Our maintenance and site crews cut padlock shackles, chain, mesh and steel bar by hand, often far from any power supply.
We need a two-handed bolt cutter that one person can carry and use in gloves. Live cables are cut with other tools, so it needs no insulation.

1. Volume: 50,000 a year.
2. Capacity: round steel bar and shackles of 6 mm diameter, with a hardness of up to 40 HRC. These are the sizes the crews meet.
3. Effort: one adult must make that cut with no more than 640 N on each grip.
4. Access: the jaws open at least 15 mm at the tips. At least 25 mm of cutting edge stands clear of the rest of the tool.
5. Stowage: when shut, the cutter lies in a van tray 510 mm long and 180 mm wide.
6. Mass: 2 kg at most.
7. Forced shut: users will go on pushing with 640 N a hand, anywhere on the grips, after the work has parted. Nothing may bend permanently, and at least 40 mm must remain between the grips for fingers. The tool must then pull open by hand.
8. Wear: as the edges wear, the user must be able to take up at least 0.2 mm at the tips on site, without new parts.
9. Service: adjusting the tool and changing worn jaws must need only open-ended spanners between 6 and 17 mm.
10. Weather: the tool is used in rain and mud and is wiped and oiled about once a week. After a year the joints must still move freely.

The designer's answer:

**What a hard 6 mm bar asks**

Steel of 40 HRC has a tensile strength of about 1250 MPa and shears at about 0.8 of that. The bar's section is 28.3 mm², so the edges need 1000 × 28.3 = 28 kN. I take the bar 20 mm ahead of the jaw pivots and the peak force half way through, with the edges 3 mm apart.

A plain pair of levers fails at once. In a 510 mm tray the hands sit about 405 mm behind the pivot, which gives 28,000 × 20 / 405 = 1,380 N a hand. The tool needs two levers in series.

**A toggle behind the jaws**

Each jaw has a tail that reaches 88 mm behind its pivot, so the tail needs 28 × 20 / 88 = 6.36 kN. The handles meet on a centre bolt between the tails. Closing them drives that bolt forward and forces the tails apart.

Half way through the bar, the centre bolt is 18.4 mm short of the line between the tail bolts. The hands, 280 mm from the centre bolt and pushing straight at each other, have a lever of 205 mm. Each gives 6.36 kN × 18.4 / 205 = 571 N before friction. Tails of 74 mm would open the tips 3 mm wider, but would need 7.57 kN × 17.3 / 216 = 606 N, or about 655 with friction, which is over the 640 allowed. When the edges meet, the bolt is 7 mm short of the line, so leverage grows as the cut ends.

**Two pivots and two straps**

Jaws crossing on one pivot would save parts, but they must lap there. Within an 8 mm thickness each keeps 4 mm, and the pivot load of 28 + 6.4 = 34.4 kN bears at 34,400 / (11 × 4) = 780 MPa. The offset also twists the edges past each other.

I give each jaw its own pivot and its full 8 mm, which halves the bearing stress. Two straps, 27 mm wide and 5 mm thick, tie the pivots together. Each sees 17,200 / ((27 − 11) × 5) = 215 MPa across its bore. The pivot bolts work in double shear at 34,400 / (2 × 93.3) = 184 MPa.

**Keeping the edges in step**

Straps, jaws and handles are five links on five pivots, which leaves 3 × 4 − 2 × 5 = 2 freedoms. One is the cutting stroke. The other lets the straps skew and one edge slide past the other. A 6 mm roller midway between the pivots, half in each jaw, removes it: when one jaw turns, the roller turns the other. Gear teeth would do the same but would have to be cut into both jaws. The roller needs only a half-round seat, and the straps shut it in.

**Where the handles stop**

With nothing but the edges to stop them, 640 N a hand would press the edges together with about 640 × 275 / 7 × 88 / 20 = 111 kN. A lug on the left handle head therefore lands on the right head. It lands about 6 degrees after the edges meet, which springs the tails some 0.3 mm a side and presses the edges shut. I estimate that this takes 30 N on the grips. The lug carries the rest. The centre bolt is then still 5.7 mm short of the line, so the handles pull open again.

**Taking up wear**

An adjustable lug is the simple answer. To recover 0.2 mm at the tips, though, each handle must close over 2 degrees further, which leaves about 38 mm between the grips, and only 38 − 9 = 29 mm once the tubes have bent.

Instead, the right head is slit into two arms, one on the centre bolt and one on the tail bolt. An M6 screw spreads them. A third of a turn moves it 0.33 mm, which becomes 0.33 × 43 / 26 = 0.55 mm at the bolts and 0.55 × 43 / 88 = 0.27 mm at the tips. The handles still stop at the lug. The cut squeezes the arms, so the screw works in compression.

**Handles within 2 kg**

The handles are S355 tube, 19 mm in diameter with a 2.5 mm wall and a section modulus of 475 mm³. With 640 N at the butt, the start of the round section sees 640 × 211 / 475 = 284 MPa, against a yield of 355. A 16 mm tube with the same wall would see 432 MPa. Solid 17 mm bar is as strong, but adds about 0.42 kg and takes the tool to 2.12 kg.

Each tube leaves its head at 11 degrees, bends out by 4 and then back by 12. A single bend back by 8 would set each grip 5 mm further in, and point 7 of the check below needs those 5 mm. Left straight at 11 degrees, the grips would measure about 187 mm across, too wide for the tray. Straight at 3 degrees, they would leave under 20 mm for fingers when forced shut.

**Making 50,000 a year**

- **Jaws:** 42CrMo4, drop forged with draft and machining stock, then faced, bored and milled. They are quenched right through and tempered to about 56 HRC, because I estimate over 1300 MPa as deep as 3.5 mm behind the edge, where a thin hard skin would have no support. The edge is ground last. The jaw is symmetrical about its mid-plane, so one shape serves both sides.
- **Straps:** C45 strip, pierced, blanked, reamed, hardened and ground. Their thickness sets the jaws' side play of 0.2 mm.
- **Handle heads:** 42CrMo4 forgings with drafted sides and rounded edges. Forks, bores and the slit are machined, then the heads are hardened to 42 HRC.
- **Bolts and screw:** 42CrMo4, cold headed with rolled threads, then hardened. The bolts' shanks are ground to run 0.1 mm under their bores.
- **Tubes:** cut, bent twice, opened out at one end, slid over the head's shank, then closed on it in a die and dimpled twice. The die takes up the forging's tolerance.
- **Grips:** thermoplastic elastomer, injection moulded on a core pin.

Roller, nuts and washers are bought to standard sizes. Each self-locking nut clamps a hard washer on its bolt's shoulder, so tightening it cannot pinch a joint.

**Order of assembly**

1. Pass the pivot bolts through the rear strap. Add the greased jaws, the roller, the front strap, washers and nuts.
2. Run the lock nut and spring washer onto the adjusting screw from its point, as they cannot pass its head.
3. Fix the tubes to the heads and run the screw into the right head.
4. Join the handles at the centre bolt, slide their forks over the jaw tails and fit the tail bolts.
5. Push the grips on over wet adhesive, set the screw and cut a test bar.

**Check against the brief**

1. Volume: every process above suits 50,000 a year.
2. Capacity: to be tested. The rating holds for work seated deep. A full-size hard bar in the last 10 mm of the edge overloads the jaw. At 56 HRC the jaw is also less tough than a softer one, so the instructions ask for deep seating and eye protection. The brief sets no such limit, so this stays open: either the jaw is made deeper towards its tip and the linkage gets more leverage, as a bar 35 mm ahead of the pivots would take about 700 N a hand even before friction, or the buyer must agree to deep seating.
3. Effort: to be tested. The 571 N is before friction, which at a coefficient of 0.1 takes it to about 620 N. That is only 3% under the limit.
4. Access: met, with 17 mm at the tips and nearly 30 mm of free edge.
5. Stowage: met, at 471 × 163 mm.
6. Mass: met, at about 1.7 kg.
7. Forced shut: to be tested. About 63 mm remains between the grips when the lug lands, and an estimated 54 mm once the tubes have bent. A screwed-in adjuster takes 0.55 / 43 × 324 = 4 mm more at the butts. The heads flex too. With 30 mm of the right head's arm, 14 mm deep, at the 550 × 1.2 = 660 MPa of a push at the butt, the butt moves in by 660 / (210,000 × 7) × 30 × 290 = 4 mm. Allowing the left head as much, 54 − 4 − 8 = 42 mm remains. Without the tubes' outward bend it would be 32 mm. The toggle stays short of dead centre, so the tool pulls open. The tubes stay below yield. The heads are to be tested: with the push at mid grip I estimate 550 MPa in the right one, or 980 with the adjuster fully in, against a yield of about 1050 at 38 HRC. A push at the butt has about a fifth more leverage and takes the second figure past yield, to 550 × 1.2 + 430 = 1090. The heads are therefore hardened to 42 HRC, for a yield of about 1170, and lose some toughness. That is only 7% above an estimate, so the test must push at the butt with the adjuster fully in.
8. Wear: 0.27 mm by calculation. That the arms spring back is to be tested. Beyond a third of a turn they take a permanent set. Nothing in the model stops the screw there yet, so a stop or a clear mark has to be added.
9. Service: met. The square and hexagons measure 6, 10, 12, 13 and 16 mm.
10. Weather: to be tested. Heads and tubes are painted, but the blackened jaws, straps and bolts depend on the weekly oil.

One more weak spot is the pivots' play. It is 0.10 mm on the diameter and may reach about 0.17 mm in a lot, because the bores are reamed before hardening. The bore distances allow for the nominal play. The other 0.07 mm lets each jaw's pivot out by 0.07 mm and its tail in by 0.105 mm, which parts the tips by 2 × (0.07 + 0.175 × 43 / 88) = 0.31 mm. That is more than the adjuster takes up, so the bores must be finished to size after hardening.

design.py (build123d, millimetres) builds the pieces and their assembly, and ends with product, the parts list, where each made piece names the folder of its shop programs. Its other words: bodies: what moves as one, the first standing still; joins: how the copies of a body hold; joints: a tree, each at 0 in the pose drawn; after: joints that move first; holds_by: the pair that keeps a setting, or hand, or load; stops: copies that meet at the end of a range; loops: pins that close a linkage; order: each copy with the way it comes from, and how far; show: about six seconds of the product at work; stands: false if it is held, hung or bolted down; set: formed after fitting; along: threaded on before the wire is fixed; limbs: a latch, tab or flap that bends as part of its piece; yearly: how many are made in a year; spec: the ratings, loads, sizes and flows of such a product.

FILE: design.py
"""Bolt cutter, 471 mm, with tubular handles. Pieces lie flat: y toward the tips, z toward the nuts."""
from math import degrees, radians, tan

from build123d import *


# Linkage. The roller is the origin of jaws and straps, the centre bolt that of the handle heads.
# Each bolt lies on the side of its bores that a cut presses it to, so the edges meet with all play taken up.
# The lug then stands 6 degrees off. Some 30 N on the grips spring the jaws that far and press the edges together with 4 kN;
# the lug takes all force beyond that.
PIVOT_D, LINK_D, PIN_PLAY = 11, 8, 0.1  # reamed bores, and the play of the bolts' ground shanks in them
SIDE_PLAY = 0.2  # between straps, in forks and under washers
SLACK = Vector(PIN_PLAY / 2, 0)
PIVOT, TAIL = Vector(20, 0), Vector(24.5, -88)  # the jaw's bores
PIVOT_PIN, STRAP_BORE, TAIL_PIN = PIVOT - SLACK, PIVOT - 2 * SLACK, TAIL + SLACK
TOGGLE = 7  # centre bolt behind the line of the tail bolts
CENTRE_BOLT = Vector(0, TAIL.Y - TOGGLE)
RIGHT_EYE, LEFT_EYE = Vector(TAIL_PIN.X, TOGGLE), Vector(-TAIL_PIN.X, TOGGLE)
HANDLES_OPEN = 110  # the jaw tails meet, tips 17 apart
DRAFT, FORGED_R = 6, 1.5

# Jaw. Outlines are lists of corners: x, y, radius.
JAW_T, FACE_STOCK, JAW_R = 8, 1, 2
JAW_OUTLINE = [(-1, 43.7, 3), (-1, -2, 3), (5.9, -12, 14), (17.7, -99.3, 8), (36.6, -92.4, 8), (29, -79, 8),
               (34.3, 6, 45), (27, 28.5, 45), (5, 44.7, 5)]
MARK_AT, MARK_L, MARK_W, MARK_DEPTH, MARK_TILT = (21, -39), 27, 6.5, 0.8, 3  # floor of the sunk marking panel
BEVEL_W, BEVEL_END, BEVEL_RAMP, BEVEL_R = 9, 5.8, 45, 2  # forged bevel
EDGE_LAND, EDGE_W, EDGE_ANGLE = 0.2, 2.2, 35  # ground edge, at x = 0
RELIEF_Y, RELIEF_R = 6.8, 2.5  # run-out for the grinding wheel; it stays under the straps when the jaws are open
SET_BACK = 0.8  # behind the edge the jaws stay clear of each other, open or dressed
ROLLER_D, ROLLER_L, SEAT_R = 6, 8, 3.1  # timing roller to DIN 5402, and its seat

# Strap
STRAP_L, STRAP_W, STRAP_R = 64, 27, 3
STRAP_T = 5  # ground on both faces, as it sets the jaws' side play
STACK = JAW_T + SIDE_PLAY + 2 * STRAP_T

# Handle heads
HEAD_T, WEB_T = 17, 10
FORK_W = JAW_T + SIDE_PLAY  # cut from the solid, both cheeks by one cutter in one set-up
SPOT_D, SPOT_DEPTH = 15, 1  # the washers' seats, which size the forged eyes to the bolts' shoulders
PANEL_SLOPE, PANEL_R = 30, 2
LEFT_BORES = [SLACK, LEFT_EYE - SLACK]
LEFT_OUTLINE = [(-38.7, -47.4, 3), (-17, -51.6, 3), (0.8, -40.5, 3), (-4.5, -30.5, 3), (-17.7, -29.3, 7.5), (-18.3, -15, 13),
                (-9, -7, 4), (6.2, -11.6, 9), (14, 14, 9), (-9, 7, 6), (-13.5, 8, 4), (-30, 21, 8), (-41, -26, 70)]
LEFT_PANEL = [(-29.3, -41.5, 3), (-15, -44, 4), (-12, -60, 2), (20, -60, 2), (20, 20, 2), (-10.5, 20, 2), (-10.5, -5.5, 5), (-31.5, -22, 12)]
TONGUE_ROOT, TONGUE_W, TONGUE_R = -12.5, 28, 2
DISC_D, FORK_DEPTH, FORK_WAY = 63, 10, 155  # the left fork's floor is the arc of a disc cutter
LEFT_FORK = LEFT_EYE + Vector(DISC_D / 2 - FORK_DEPTH, 0).rotate(Axis.Z, FORK_WAY)
RIGHT_OUTLINE = [(16.7, -51.6, 3), (38.7, -47.4, 3), (38.3, -30, 60), (36.3, -16, 10), (33.8, -2, 2.5), (28.3, -1.5, 2), (35.5, 12, 7),
                 (23, 16.5, 7), (14, 6.5, 3), (8, 5.5, 3), (-11, 9.5, 8), (-1.5, -37, 58)]
WINDOW = [(9.8, -23.5, 3), (25, -41, 3.5), (29.5, -37, 3), (23.3, -19.8, 3), (15.5, -19, 3)]
RIGHT_PANEL = [(-12, -15, 2), (-12, -51, 2), (30.5, -43, 3), (22, -15, 2)]
RAMP_TOP, RAMP_ANGLE = -21, 6  # the inner arm thins toward the collar

# Adjuster. The screw props the slit between the right head's arms and carries 8 to 11 kN in a rated cut.
# A new cutter shuts with the screw just touching. A third of a turn in springs the arms apart and takes up 0.27 of wear at the tips.
ADJUSTER_TILT = 14  # the right head is made in this frame: u runs along the screw, v across it
SCREW_V, SLIT_U, SLIT_W, SLIT_END_V, BOSS_U, BOSS_D = -17, 9, 6, -27, 30.5, 13
FORK_FLOOR_V = -11
SCREW_D, SCREW_PITCH, SCREW_L, POINT_D, POINT_L, SQUARE_AF, SQUARE_H = 6, 1, 32, 4.8, 8, 6, 5.5
POINT_U, TAP_DRILL = SLIT_U - 2, SCREW_D - SCREW_PITCH  # the tap drill runs on into the inner arm and seats the dog point
SCREW_TURN, ARM_ROOT = 120, Vector(POINT_U, -43)  # turned further, the arms take a set
ARM_SWING = degrees(SCREW_PITCH * SCREW_TURN / 360 / (SCREW_V - ARM_ROOT.Y))
ADJUSTER = Pos(0, SCREW_V) * Rot(Y=90)
RIGHT_BORES = [p.rotate(Axis.Z, -ADJUSTER_TILT) for p in (-SLACK, RIGHT_EYE + SLACK)]

# Handle tube. Its end is opened out on a mandrel, 0.5 over the largest forging, and slides onto the head's shank.
# A die then closes it on the shank all round and sinks two dimples at the rear.
TUBE_AT, SPLAY, TUBE_D = Vector(27.8, -50), 11, 19
TUBE_UPPER, TUBE_MIDDLE, TUBE_LOWER = 78.5, 39, 116
CRANK, BEND, BEND_R = 4, 12, 150  # out, then back in; this leaves room for fingers when the handles are forced shut
OVAL_L, OVAL_BLEND = 36, 26
TUBE_WALL, OVAL_WALL = 2.5, 2.2  # the wall thins where it is opened out
SHANK_W, SHANK_T, SHANK_L, NOSE_R, ROOT_R = 19, 12, 41, 5.5, 2.5
MOUTH_FLARE, MOUTH_L = 1, 2  # the mouth clears the shank's root
DIMPLE_YS, DIMPLE_R, DIMPLE_DEPTH = (-13, -27), 4, 1.5
DIMPLE_Z = SHANK_T / 2 + OVAL_WALL + DIMPLE_R - DIMPLE_DEPTH
RIGHT_SOCKET = Pos(TUBE_AT) * Rot(Z=SPLAY)
LEFT_SOCKET = Rot(Y=180) * RIGHT_SOCKET

# Grip: the outlines of its back and of its finger side, from the mouth down
COLLAR_BACK, COLLAR_FRONT = [(12, 2.7), (15, -2.5), (17.2, -8.3)], [(-11, -3), (-14.5, -8.5), (-17.5, -16.5)]
GRIP_BACK = [(14.1, -16.5), (13.6, -30), (14, -50), (15.2, -72), (16.1, -94), (16.1, -106), (14.3, -115.5), (9.5, -121.5), (2, -125)]
GRIP_FRONT = [(-17, -21), (-17.1, -31), (-14.5, -42), (-16.8, -51), (-14.5, -61.5), (-16.8, -72), (-14.5, -83), (-16.8, -94),
              (-14.3, -107), (-17.9, -120), (-16, -125.5), (-11, -127.6)]
GRIP_L = 127
COLLAR_T, GRIP_T = (22, 26.5, 29.5), 26
GRIP_BORE, GRIP_DEPTH, FLOOR_SLANT = TUBE_D - 0.8, 118, 17  # stretched over the tube; the floor follows the butt
LEAD_IN, LEAD_IN_L = 0.8, 5  # the mouth stands clear of the tube
VENT_D = 2  # lets the air out as the grip goes on
GRIP_SEAT = (Pos(BEND_R, -TUBE_UPPER) * Rot(Z=CRANK) * Pos(-2 * BEND_R, -TUBE_MIDDLE) * Rot(Z=-BEND)
             * Pos(BEND_R, GRIP_DEPTH - TUBE_LOWER))

# Fasteners. Each nut clamps a hard flat washer on its bolt's shoulder, which leaves the joint its side play
LINK_STACK = HEAD_T - SPOT_DEPTH + SIDE_PLAY
PIVOT_BOLT = dict(shank_d=PIVOT_D - PIN_PLAY, shank_l=STACK, thread_d=8, pitch=1.25, thread_l=13, flat_r=0.5, head_af=16, head_h=5.5)
LINK_BOLT = dict(shank_d=LINK_D - PIN_PLAY, shank_l=LINK_STACK, thread_d=6, pitch=1, thread_l=10.5, flat_r=2, head_af=12, head_h=4.5)
SHOULDER_CHAMFER, NUT_SINK = 0.2, 0.35
NUT_M8, NUT_M6, THIN_NUT_M6 = (8, 13, 8, 2), (6, 10, 6, 1.5), (6, 10, 3, 0.6)  # DIN 980 V and ISO 4035: thread, flats, height, crown
WASHER_M8, WASHER_M6, WASHER_T = (8.4, 16), (6.4, 12), 1.6  # ISO 7089, 300 HV: bore, outside
SPRING_WASHER = (6.1, 11.8)  # DIN 127 B, as thick when pressed flat

MID, MIN = Align.CENTER, Align.MIN


def outline(corners):
    with BuildSketch(mode=Mode.PRIVATE) as sketch:
        with BuildLine():
            FilletPolyline([c[:2] for c in corners], radius=[c[2] for c in corners], close=True)
        make_face()
    return sketch.face()


def drafted(face, height, angle):
    with BuildPart() as block:
        extrude(face, height, dir=(0, 0, 1))
        draft(block.faces().filter_by(lambda f: abs(f.normal_at().Z) < 0.01), Plane.XY, angle)
    return block.part


def jaw_forging():
    low = EDGE_LAND / 2 + EDGE_W * tan(radians(EDGE_ANGLE))
    with BuildPart() as bevel:
        with BuildSketch(Plane.XZ):
            Polygon((-3, low), (EDGE_W, low), (2 * BEVEL_W - EDGE_W, JAW_T - low), (-3, JAW_T - low), align=None)
        extrude(amount=-50)
        split(bisect_by=Plane((0, BEVEL_END, low), z_dir=Vector(0, 1).rotate(Axis.X, BEVEL_RAMP)))
        fillet(bevel.edges().filter_by(lambda e: e.center().Y < 10 and e.center().X > -3 and min(v.Z for v in e.vertices()) < JAW_T / 2), BEVEL_R)
    with BuildPart() as forging:
        add(drafted(outline(JAW_OUTLINE), JAW_T / 2 + FACE_STOCK, DRAFT))
        fillet(forging.faces().sort_by(Axis.Z)[-1].edges(), JAW_R)
        with BuildSketch(Plane.XY.offset(JAW_T / 2 - MARK_DEPTH)):
            with Locations(MARK_AT):
                SlotOverall(MARK_L, MARK_W, rotation=90 + MARK_TILT)
        extrude(amount=JAW_T / 2, taper=-30, mode=Mode.SUBTRACT)
        add(bevel.part, mode=Mode.SUBTRACT)
        mirror(about=Plane.XY)
    return forging.part


def make_jaw():
    with BuildPart() as jaw:
        add(jaw_forging())
        Box(200, 200, JAW_T, mode=Mode.INTERSECT)
        with BuildSketch():
            Polygon((0, RELIEF_Y), (0, 50), (-3, 50), (-3, -10), (SET_BACK, -10), (SET_BACK, RELIEF_Y), align=None)
            Circle(SEAT_R)
            with Locations((0, RELIEF_Y)):
                Circle(RELIEF_R)
        extrude(amount=JAW_T, both=True, mode=Mode.SUBTRACT)
        for place, d in ((PIVOT, PIVOT_D), (TAIL, LINK_D)):
            with Locations(place):
                Hole(d / 2)
        with BuildSketch(Plane.XZ.offset(-RELIEF_Y)):
            high = EDGE_LAND / 2 + 2 * EDGE_W * tan(radians(EDGE_ANGLE))
            Polygon((0, EDGE_LAND / 2), (2 * EDGE_W, high), (0, high), align=None)
            mirror(about=Plane.XZ)
        extrude(amount=-40, mode=Mode.SUBTRACT)
    return jaw.part


def make_strap():
    with BuildPart() as strap:
        with BuildSketch() as blank:
            Circle(STRAP_L / 2)
            Rectangle(2 * STRAP_L, STRAP_W, mode=Mode.INTERSECT)
            fillet(blank.vertices().filter_by(lambda v: abs(v.Y) > 1), STRAP_R)
        extrude(amount=STRAP_T)
        with Locations(STRAP_BORE, -STRAP_BORE):
            Hole(PIVOT_D / 2)
    return strap.part


def head_forging(face, panel, panel_floor, socket):
    with BuildPart() as recess:
        add(drafted(outline(panel), HEAD_T / 4, -PANEL_SLOPE))
        fillet(recess.faces().sort_by(Axis.Z)[0].edges(), PANEL_R)
    with BuildPart() as shank:
        with BuildSketch(Plane.XZ.offset(SHANK_L)):
            SlotOverall(SHANK_W, SHANK_T)
        extrude(amount=-SHANK_L - ROOT_R)
        fillet(shank.faces().sort_by(Axis.Y)[0].edges(), NOSE_R)
    with BuildPart() as forging:
        add(drafted(face, HEAD_T / 2, DRAFT))
        add(panel_floor * recess.part, mode=Mode.SUBTRACT)
        fillet(forging.edges().filter_by(lambda e: min(v.Z for v in e.vertices()) > 1), FORGED_R)
        add(split(socket * shank.part, Plane.XY, mode=Mode.PRIVATE))
        fillet(forging.edges(Select.NEW).filter_by(lambda e: e.center().Z > 0.1), ROOT_R)
        mirror(about=Plane.XY)
        with Locations([(socket * Pos(Y=y)).position - (0, 0, DIMPLE_Z) for y in DIMPLE_YS]):
            Sphere(DIMPLE_R + OVAL_WALL, rotation=(90, 0, 0), mode=Mode.SUBTRACT)
    return forging.part


def link_bore():
    """A bolt's bore through a head, with the seat of its washer."""
    with BuildPart() as bore:
        Cylinder(LINK_D / 2, 2 * HEAD_T)
        with Locations((0, 0, HEAD_T / 2 - SPOT_DEPTH)):
            Cylinder(SPOT_D / 2, HEAD_T, align=(MID, MID, MIN))
    return bore.part


def left_forging():
    return head_forging(outline(LEFT_OUTLINE), LEFT_PANEL, Pos(Z=WEB_T / 2), LEFT_SOCKET)


def make_left_head():
    with BuildPart() as head:
        add(left_forging())
        with Locations(LEFT_FORK):
            Cylinder(DISC_D / 2, FORK_W, mode=Mode.SUBTRACT)
        with BuildSketch(Plane.XZ):
            with Locations((TONGUE_ROOT, JAW_T / 2)):
                RectangleRounded(TONGUE_W, HEAD_T, TONGUE_R, align=MIN)
            mirror(about=Plane.XZ)
        extrude(amount=TONGUE_W / 2, both=True, mode=Mode.SUBTRACT)
        with Locations(*LEFT_BORES):
            add(link_bore(), mode=Mode.SUBTRACT)
    return head.part


def right_forging():
    ramp = Pos(0, RAMP_TOP, HEAD_T / 2) * Rot(X=RAMP_ANGLE) * Pos(0, -RAMP_TOP)
    return Rot(Z=-ADJUSTER_TILT) * head_forging(outline(RIGHT_OUTLINE) - outline(WINDOW), RIGHT_PANEL, ramp, RIGHT_SOCKET)


def make_right_head():
    with BuildPart() as head:
        add(right_forging())
        with Locations((0, FORK_FLOOR_V)):
            Box(100, 30, FORK_W, align=(MID, MIN, MID), mode=Mode.SUBTRACT)
        with Locations((SLIT_U, SLIT_END_V)):
            Box(SLIT_W, 40, 2 * HEAD_T, align=(MIN, MIN, MID), mode=Mode.SUBTRACT)
        for u, d in ((BOSS_U, BOSS_D), (SLIT_U + SLIT_W / 2, SCREW_D), (POINT_U, TAP_DRILL)):
            with Locations(ADJUSTER * Pos(Z=u)):
                Cylinder(d / 2, SCREW_L, align=(MID, MID, MIN), mode=Mode.SUBTRACT)
        with Locations(*RIGHT_BORES):
            add(link_bore(), mode=Mode.SUBTRACT)
    return head.part


def round_tube(start=0):
    with BuildPart() as tube:
        with BuildLine():
            upper = Line((0, -start), (0, -TUBE_UPPER))
            crank = JernArc(upper @ 1, upper % 1, BEND_R, CRANK)
            middle = PolarLine(crank @ 1, TUBE_MIDDLE, direction=crank % 1)
            bend = JernArc(middle @ 1, middle % 1, BEND_R, -BEND)
            PolarLine(bend @ 1, TUBE_LOWER, direction=bend % 1)
        with BuildSketch(Plane.XZ.offset(start)):
            Circle(TUBE_D / 2)
            Circle(TUBE_D / 2 - TUBE_WALL, mode=Mode.SUBTRACT)
        sweep()
    return tube.part


def oval_end(wall, end_wall, rear):
    """The tube's crimped end, so much outside its bore; the dimples are on the side rear."""
    with BuildPart() as end:
        with BuildSketch(Plane.XZ, Plane.XZ.offset(OVAL_L)):
            SlotOverall(SHANK_W + 2 * end_wall, SHANK_T + 2 * end_wall)
        with BuildSketch(Plane.XZ.offset(OVAL_L + OVAL_BLEND)):
            Circle(TUBE_D / 2 - TUBE_WALL + wall)
        loft(ruled=True)
        with Locations([(0, y, rear * DIMPLE_Z) for y in DIMPLE_YS]):
            Sphere(DIMPLE_R + OVAL_WALL - end_wall, rotation=(90, 0, 0), mode=Mode.SUBTRACT)
    return end.part


def handle_tube(rear):
    with BuildPart() as tube:
        add(round_tube(OVAL_L + OVAL_BLEND))
        add(oval_end(TUBE_WALL, OVAL_WALL, rear))
        add(oval_end(0, 0, rear), mode=Mode.SUBTRACT)
        mouth = tube.faces().sort_by(Axis.Y)[-1]
        chamfer(mouth.inner_wires()[0].edges(), MOUTH_FLARE, MOUTH_L, reference=mouth)
    return tube.part


def make_left_tube():
    return handle_tube(1)


def make_right_tube():
    return handle_tube(-1)


def grip_section(back, front, thickness):
    across = Vector(back) - Vector(front)
    plane = Plane(Vector(front) + across / 2, x_dir=(0, 0, 1), z_dir=across.cross(Vector(0, 0, 1)))
    return plane * Face(Wire(Edge.make_ellipse(thickness / 2, across.length / 2)))


def solid_grip():
    with BuildLine():
        back, front = Spline(GRIP_BACK), Spline(GRIP_FRONT)
    collar = [grip_section(*row) for row in zip(COLLAR_BACK, COLLAR_FRONT, COLLAR_T)]
    steps = [k / 36 for k in range(37)]
    sleeve = [grip_section(back @ t, front @ t, GRIP_T * (1 - 0.9 * t**24) ** 0.5) for t in steps]  # rounds off at the butt
    with BuildPart() as grip:
        loft(collar)
        loft([collar[-1], sleeve[0]])
        loft(sleeve)
        split(bisect_by=Plane.XZ.offset(GRIP_L), keep=Keep.BOTTOM)  # a small flat for the gate
    return grip.part


def grip_core(proud=5):
    r, mouth = GRIP_BORE / 2, COLLAR_FRONT[0][1]
    with BuildPart() as core:
        with BuildSketch():
            Polygon((0, proud), (r + LEAD_IN, proud), (r + LEAD_IN, mouth), (r, mouth - LEAD_IN_L), (r, -GRIP_L), (0, -GRIP_L), align=None)
        revolve(axis=Axis.Y)
        split(bisect_by=Plane((r, -GRIP_DEPTH), z_dir=Vector(0, 1).rotate(Axis.Z, FLOOR_SLANT)))
        Cylinder(VENT_D / 2, GRIP_L + 2, rotation=(90, 0, 0), align=(MID, MID, MIN))
    return core.part


def make_grip():
    with BuildPart() as grip:
        add(solid_grip())
        add(grip_core(), mode=Mode.SUBTRACT)
    return grip.part


def rolled_d(d, pitch):
    """The diameter that a thread is rolled from; it stays as a neck behind the thread."""
    return d - 0.65 * pitch


def shoulder_bolt(shank_d, shank_l, thread_d, pitch, thread_l, flat_r, head_af, head_h):
    tip, neck = shank_l + thread_l, rolled_d(thread_d, pitch) / 2
    with BuildPart() as bolt:
        with BuildSketch(Plane.XZ):
            with BuildLine():
                side = Polyline((flat_r, tip), (0, tip), (0, -head_h), (head_af / 2, -head_h), (0.6 * head_af, 0.8 - head_h), (0.6 * head_af, 0),
                                (shank_d / 2, 0), (shank_d / 2, shank_l - SHOULDER_CHAMFER), (shank_d / 2 - SHOULDER_CHAMFER, shank_l), (neck, shank_l),
                                (neck, shank_l + pitch), (thread_d / 2, shank_l + pitch), (thread_d / 2, tip - pitch))
                TangentArc(side @ 0, side @ 1, tangent=(1, 0))
            make_face()
        revolve(axis=Axis.Z)
        with BuildSketch():
            RegularPolygon(head_af / 2, 6, major_radius=False)
        extrude(amount=tip, both=True, mode=Mode.INTERSECT)
    return bolt.part


def make_pivot_bolt():
    return shoulder_bolt(**PIVOT_BOLT)


def make_link_bolt():
    return shoulder_bolt(**LINK_BOLT)


def make_adjusting_screw():
    top, neck, run_out = SCREW_L + SQUARE_H, rolled_d(SCREW_D, SCREW_PITCH) / 2, SCREW_L - SCREW_PITCH
    with BuildPart() as screw:
        with BuildSketch(Plane.XZ):
            Polygon((0, 0), (POINT_D / 2, 0), (POINT_D / 2, POINT_L), (SCREW_D / 2, POINT_L), (SCREW_D / 2, run_out), (neck, run_out), (neck, SCREW_L),
                    (SQUARE_AF * 2 / 3, SCREW_L), (SQUARE_AF * 2 / 3, top - 0.6), (SQUARE_AF / 2, top), (0, top), align=None)
        revolve(axis=Axis.Z)
        with BuildSketch():
            Rectangle(SQUARE_AF, SQUARE_AF)
        extrude(amount=top, mode=Mode.INTERSECT)
    return screw.part


def make_nut(d, af, h, crown):
    with BuildPart() as nut:
        with BuildSketch(Plane.XZ):
            Polygon((d / 2, NUT_SINK), (d / 2 + NUT_SINK, 0), (af / 2, 0), (0.6 * af, 0.06 * af), (0.6 * af, h - crown),
                    (af / 2 - crown / 2, h), (0.6 * d, h), (d / 2, h - 0.1 * d), align=None)
        revolve(axis=Axis.Z)
        with BuildSketch():
            RegularPolygon(af / 2, 6, major_radius=False)
        extrude(amount=h, mode=Mode.INTERSECT)
    return nut.part


def make_washer(bore, outside):
    with BuildPart() as washer:
        Cylinder(outside / 2, WASHER_T, align=(MID, MID, MIN))
        Hole(bore / 2)
    return washer.part


def make_spring_washer(bore, outside):
    with BuildPart() as washer:
        add(make_washer(bore, outside))
        with Locations(Location((outside / 2, 0, WASHER_T / 2), (30, 0, 0))):
            Box(outside / 2, 0.4, 4 * WASHER_T, mode=Mode.SUBTRACT)
    return washer.part


def make_roller():
    with BuildPart() as roller:
        Cylinder(ROLLER_D / 2, ROLLER_L)
        chamfer(roller.edges().filter_by(GeomType.CIRCLE), 0.3)
    return roller.part


JAWS = Pos(Z=426.5) * Rot(X=90)
HEADS = JAWS * Pos(CENTRE_BOLT)
RIGHT_HEAD = HEADS * Rot(Z=ADJUSTER_TILT)
BOSS = RIGHT_HEAD * ADJUSTER * Pos(Z=BOSS_U)

if __name__ == "__main__":
    jaw, strap, grip = make_jaw(), make_strap(), make_grip()
    pivot_bolt, link_bolt = make_pivot_bolt(), make_link_bolt()
    nut_m8, nut_m6 = make_nut(*NUT_M8), make_nut(*NUT_M6)
    washer_m8, washer_m6 = make_washer(*WASHER_M8), make_washer(*WASHER_M6)
    pivots = [JAWS * Pos(p) * Pos(Z=-STACK / 2) for p in (-PIVOT_PIN, PIVOT_PIN)]
    links = [HEADS * Pos(p) * Pos(Z=-HEAD_T / 2) for p in (LEFT_EYE, RIGHT_EYE, Vector())]
    sockets = [HEADS * LEFT_SOCKET, HEADS * RIGHT_SOCKET]
    assembly = Compound(children=[
        *[JAWS * Pos(Z=z) * strap for z in (-STACK / 2, STACK / 2 - STRAP_T)],  # Strap
        *[JAWS * Rot(Y=turn) * jaw for turn in (180, 0)],  # Jaw
        JAWS * make_roller(),  # Roller-1
        *[p * pivot_bolt for p in pivots],  # Pivot bolt
        *[p * Pos(Z=STACK) * washer_m8 for p in pivots],  # Washer M8
        *[p * Pos(Z=STACK + WASHER_T) * nut_m8 for p in pivots],  # Nut M8
        HEADS * make_left_head(),  # Left head-1
        RIGHT_HEAD * make_right_head(),  # Right head-1
        *[p * link_bolt for p in links],  # Link bolt
        *[p * Pos(Z=LINK_STACK) * washer_m6 for p in links],  # Washer M6
        *[p * Pos(Z=LINK_STACK + WASHER_T) * nut_m6 for p in links],  # Nut M6
        RIGHT_HEAD * ADJUSTER * Pos(Z=POINT_U) * Rot(Z=45) * make_adjusting_screw(),  # Adjusting screw-1
        BOSS * make_spring_washer(*SPRING_WASHER),  # Spring washer M6-1
        BOSS * Pos(Z=WASHER_T) * Rot(Z=30) * make_nut(*THIN_NUT_M6),  # Lock nut-1
        sockets[0] * make_left_tube(),  # Left tube-1
        sockets[1] * make_right_tube(),  # Right tube-1
        *[s * GRIP_SEAT * grip for s in sockets],  # Grip
    ])


def at(place, *point):
    return list((place * Pos(*point)).position)


def way(place, *direction):
    return at(Rot(*place.orientation), *direction)


def thread(male, d, pitch, start, end, place=Pos()):
    return [{"male": male, "d": d, "pitch": pitch, "from": at(place, 0, 0, start), "to": at(place, 0, 0, end)}]


def bolt_thread(shank_l, thread_d, pitch, thread_l, **_):
    return thread(True, thread_d, pitch, shank_l + pitch, shank_l + thread_l)


def link(n):
    return [f"Link bolt-{n}", f"Washer M6-{n}", f"Nut M6-{n}"]


def bolt_up(n):
    return [{"put": [copy], "from": side, "travel": 30} for copy, side in zip(link(n), (REAR, FRONT, FRONT))]


FRONT, REAR, UNSCREW, SCREW_IN = [0, -1, 0], [0, 1, 0], way(BOSS, 0, 0, 1), way(BOSS, 0, 0, -1)
CR_MO, BLACK = "alloy steel 42CrMo4", "blackened steel"
TUBE_STEEL = "structural steel S355"  # drawn and normalised, so that its end can be opened out
product = {
    "name": "Bolt cutter",
    "yearly": 50000,
    "pieces": {
        "Jaw": {"folder": "jaw", "material": CR_MO, "finish": BLACK},
        "Strap": {"folder": "strap", "material": "steel C45", "finish": BLACK},
        "Left head": {"folder": "left_head", "material": CR_MO, "finish": "black paint"},
        "Right head": {"folder": "right_head", "material": CR_MO, "finish": "black paint",
                       "threads": thread(False, SCREW_D, SCREW_PITCH, BOSS_U, SLIT_U + SLIT_W, ADJUSTER)},
        "Left tube": {"folder": "left_tube", "material": TUBE_STEEL, "finish": "black paint", "set": True},
        "Right tube": {"folder": "right_tube", "material": TUBE_STEEL, "finish": "black paint", "set": True},
        "Grip": {"folder": "grip", "material": "TPE", "finish": "#dc322b plastic"},
        "Pivot bolt": {"folder": "pivot_bolt", "material": CR_MO, "finish": BLACK, "threads": bolt_thread(**PIVOT_BOLT)},
        "Link bolt": {"folder": "link_bolt", "material": CR_MO, "finish": BLACK, "threads": bolt_thread(**LINK_BOLT)},
        "Adjusting screw": {"folder": "adjusting_screw", "material": CR_MO, "finish": BLACK,
                            "threads": thread(True, SCREW_D, SCREW_PITCH, POINT_L, SCREW_L - SCREW_PITCH)},
        "Roller": {"bought": "cylindrical roller 6 x 8, DIN 5402, hardened", "material": "bearing steel 100Cr6", "finish": "steel", "grams": 1.8},
        "Nut M8": {"bought": "self-locking nut M8, all metal, DIN 980 V", "material": "steel", "finish": BLACK, "grams": 5.4,
                   "threads": thread(False, NUT_M8[0], PIVOT_BOLT["pitch"], NUT_SINK, NUT_M8[2])},
        "Nut M6": {"bought": "self-locking nut M6, all metal, DIN 980 V", "material": "steel", "finish": BLACK, "grams": 2.5,
                   "threads": thread(False, NUT_M6[0], LINK_BOLT["pitch"], NUT_SINK, NUT_M6[2])},
        "Lock nut": {"bought": "ISO4035 M6", "finish": BLACK},
        "Washer M8": {"bought": "ISO7089 M8", "finish": BLACK},
        "Washer M6": {"bought": "ISO7089 M6", "finish": BLACK},
        "Spring washer M6": {"bought": "spring lock washer M6, DIN 127 B, 6.1 x 11.8 x 1.6", "material": "spring steel", "finish": BLACK, "grams": 0.8},
    },
    "bodies": {
        "straps": ["Strap-1", "Strap-2"],
        "left jaw": ["Jaw-1"],
        "right jaw": ["Jaw-2"],
        "roller": ["Roller-1"],
        "left handle": ["Left head-1", "Left tube-1", "Grip-1", *link(1)],
        "right handle": ["Right head-1", "Right tube-1", "Grip-2", *link(2), *link(3), "Spring washer M6-1"],
        "adjuster": ["Adjusting screw-1"],
        "lock nut": ["Lock nut-1"],
    },
    "joins": [["Left tube-1", "Left head-1", "crimp"], ["Right tube-1", "Right head-1", "crimp"],
              ["Grip-1", "Left tube-1", "press"], ["Grip-2", "Right tube-1", "press"]],  # stretched on over wet adhesive
    "joints": [
        {"name": "left jaw", "type": "hinge", "on": "straps", "moves": "left jaw", "at": at(JAWS, -PIVOT_PIN), "axis": FRONT},
        {"name": "right jaw", "type": "hinge", "on": "straps", "moves": "right jaw", "at": at(JAWS, PIVOT_PIN), "axis": REAR},
        {"name": "roller", "type": "slide", "on": "straps", "moves": "roller", "at": at(JAWS), "axis": [0, 0, 1]},  # it floats in the jaws' seats
        {"name": "right tail", "type": "hinge", "on": "right jaw", "moves": "right handle", "at": at(HEADS, RIGHT_EYE), "axis": FRONT},
        {"name": "handles", "type": "hinge", "on": "inner arm", "moves": "left handle", "at": at(HEADS), "axis": REAR,
         "range": [0, HANDLES_OPEN], "holds_by": "hand"},
        {"name": "adjuster", "type": "screw", "on": "right handle", "moves": "adjuster", "at": at(BOSS), "axis": SCREW_IN, "pitch": SCREW_PITCH,
         "range": [0, SCREW_TURN], "after": {"handles": 30, "lock nut": 180}, "holds_by": ["Lock nut-1", "Spring washer M6-1"]},
        {"name": "lock nut", "type": "screw", "on": "adjuster", "moves": "lock nut", "at": at(BOSS), "axis": UNSCREW, "pitch": SCREW_PITCH,
         "range": [0, 360 * (POINT_U + SCREW_L - BOSS_U - WASHER_T - THIN_NUT_M6[2]) / SCREW_PITCH]},
    ],
    "limbs": [{"name": "inner arm", "of": "Right head-1", "box": [[-15, ARM_ROOT.Y, -HEAD_T], [SLIT_U + SLIT_W - 1, 15, HEAD_T]],
               "at": at(RIGHT_HEAD, ARM_ROOT), "axis": FRONT, "range": [0, ARM_SWING], "with": link(3)}],
    "loops": [
        {"between": ["inner arm", "adjuster"], "at": at(RIGHT_HEAD, POINT_U, SCREW_V), "axis": UNSCREW},  # the dog point in its seat
        {"between": ["left handle", "left jaw"], "at": at(HEADS, LEFT_EYE), "axis": FRONT},
        # Each slot is a half-round seat, out of which the roller lifts a little as the jaws open
        *[{"between": [side, "roller"], "type": "slot", "at": at(JAWS), "axis": FRONT, "along": [1, 0, 0]} for side in ("left jaw", "right jaw")],
    ],
    "stops": [{"joint": "handles", "at": 0, "between": ["Jaw-1", "Jaw-2"]},
              {"joint": "handles", "at": HANDLES_OPEN, "between": ["Jaw-1", "Jaw-2"]}],
    "order": [
        {"put": ["Strap-1"]},
        {"put": ["Pivot bolt-1", "Pivot bolt-2"], "from": REAR, "travel": 35},
        *[{"put": copies, "from": FRONT, "travel": 30} for copies in (
            ["Jaw-1"], ["Jaw-2"], ["Roller-1"], ["Strap-2"], ["Washer M8-1", "Washer M8-2"], ["Nut M8-1", "Nut M8-2"])],
        {"group": "adjuster", "steps": [
            {"put": ["Adjusting screw-1"]},
            *[{"put": [copy], "from": SCREW_IN, "travel": 30} for copy in ("Lock nut-1", "Spring washer M6-1")]]},
        {"group": "right handle", "steps": [
            {"put": ["Right tube-1"]},
            {"put": ["Right head-1"], "from": way(HEADS * RIGHT_SOCKET, 0, 1), "travel": 55},
            {"put": ["@adjuster"], "from": UNSCREW, "travel": 30}]},
        {"group": "handles", "steps": [
            {"put": ["Left tube-1"]},
            {"put": ["Left head-1"], "from": way(HEADS * LEFT_SOCKET, 0, 1), "travel": 55},
            {"put": ["@right handle"], "from": [1, 0, -1], "travel": 60},
            *bolt_up(3)]},
        {"put": ["@handles"], "from": [0, 0, -1], "travel": 40},
        *bolt_up(1),
        *bolt_up(2),
        {"put": ["Grip-1"], "from": way(HEADS * LEFT_SOCKET * GRIP_SEAT, 0, -1), "travel": 130},
        {"put": ["Grip-2"], "from": way(HEADS * RIGHT_SOCKET * GRIP_SEAT, 0, -1), "travel": 130},
    ],
    "show": [{"move": {"handles": HANDLES_OPEN}, "seconds": 2}, {"move": {"handles": 60}, "seconds": 1.5}, {"move": {"handles": 0}, "seconds": 2.5}],
    "stands": False,
    "spec": {"size": [163, None, 471], "grams": 1700, "loads": [{"joint": "handles", "newtons": 640}],
             # 28 kN, 20 ahead of the pivots, is needed only half way through a 6 mm bar, with the jaw 4 degrees open
             "work": [{"drive": "handles", "by": "arm", "out": "right jaw", "travel": 10.6, "newtons": 28000 * 20}]},
}
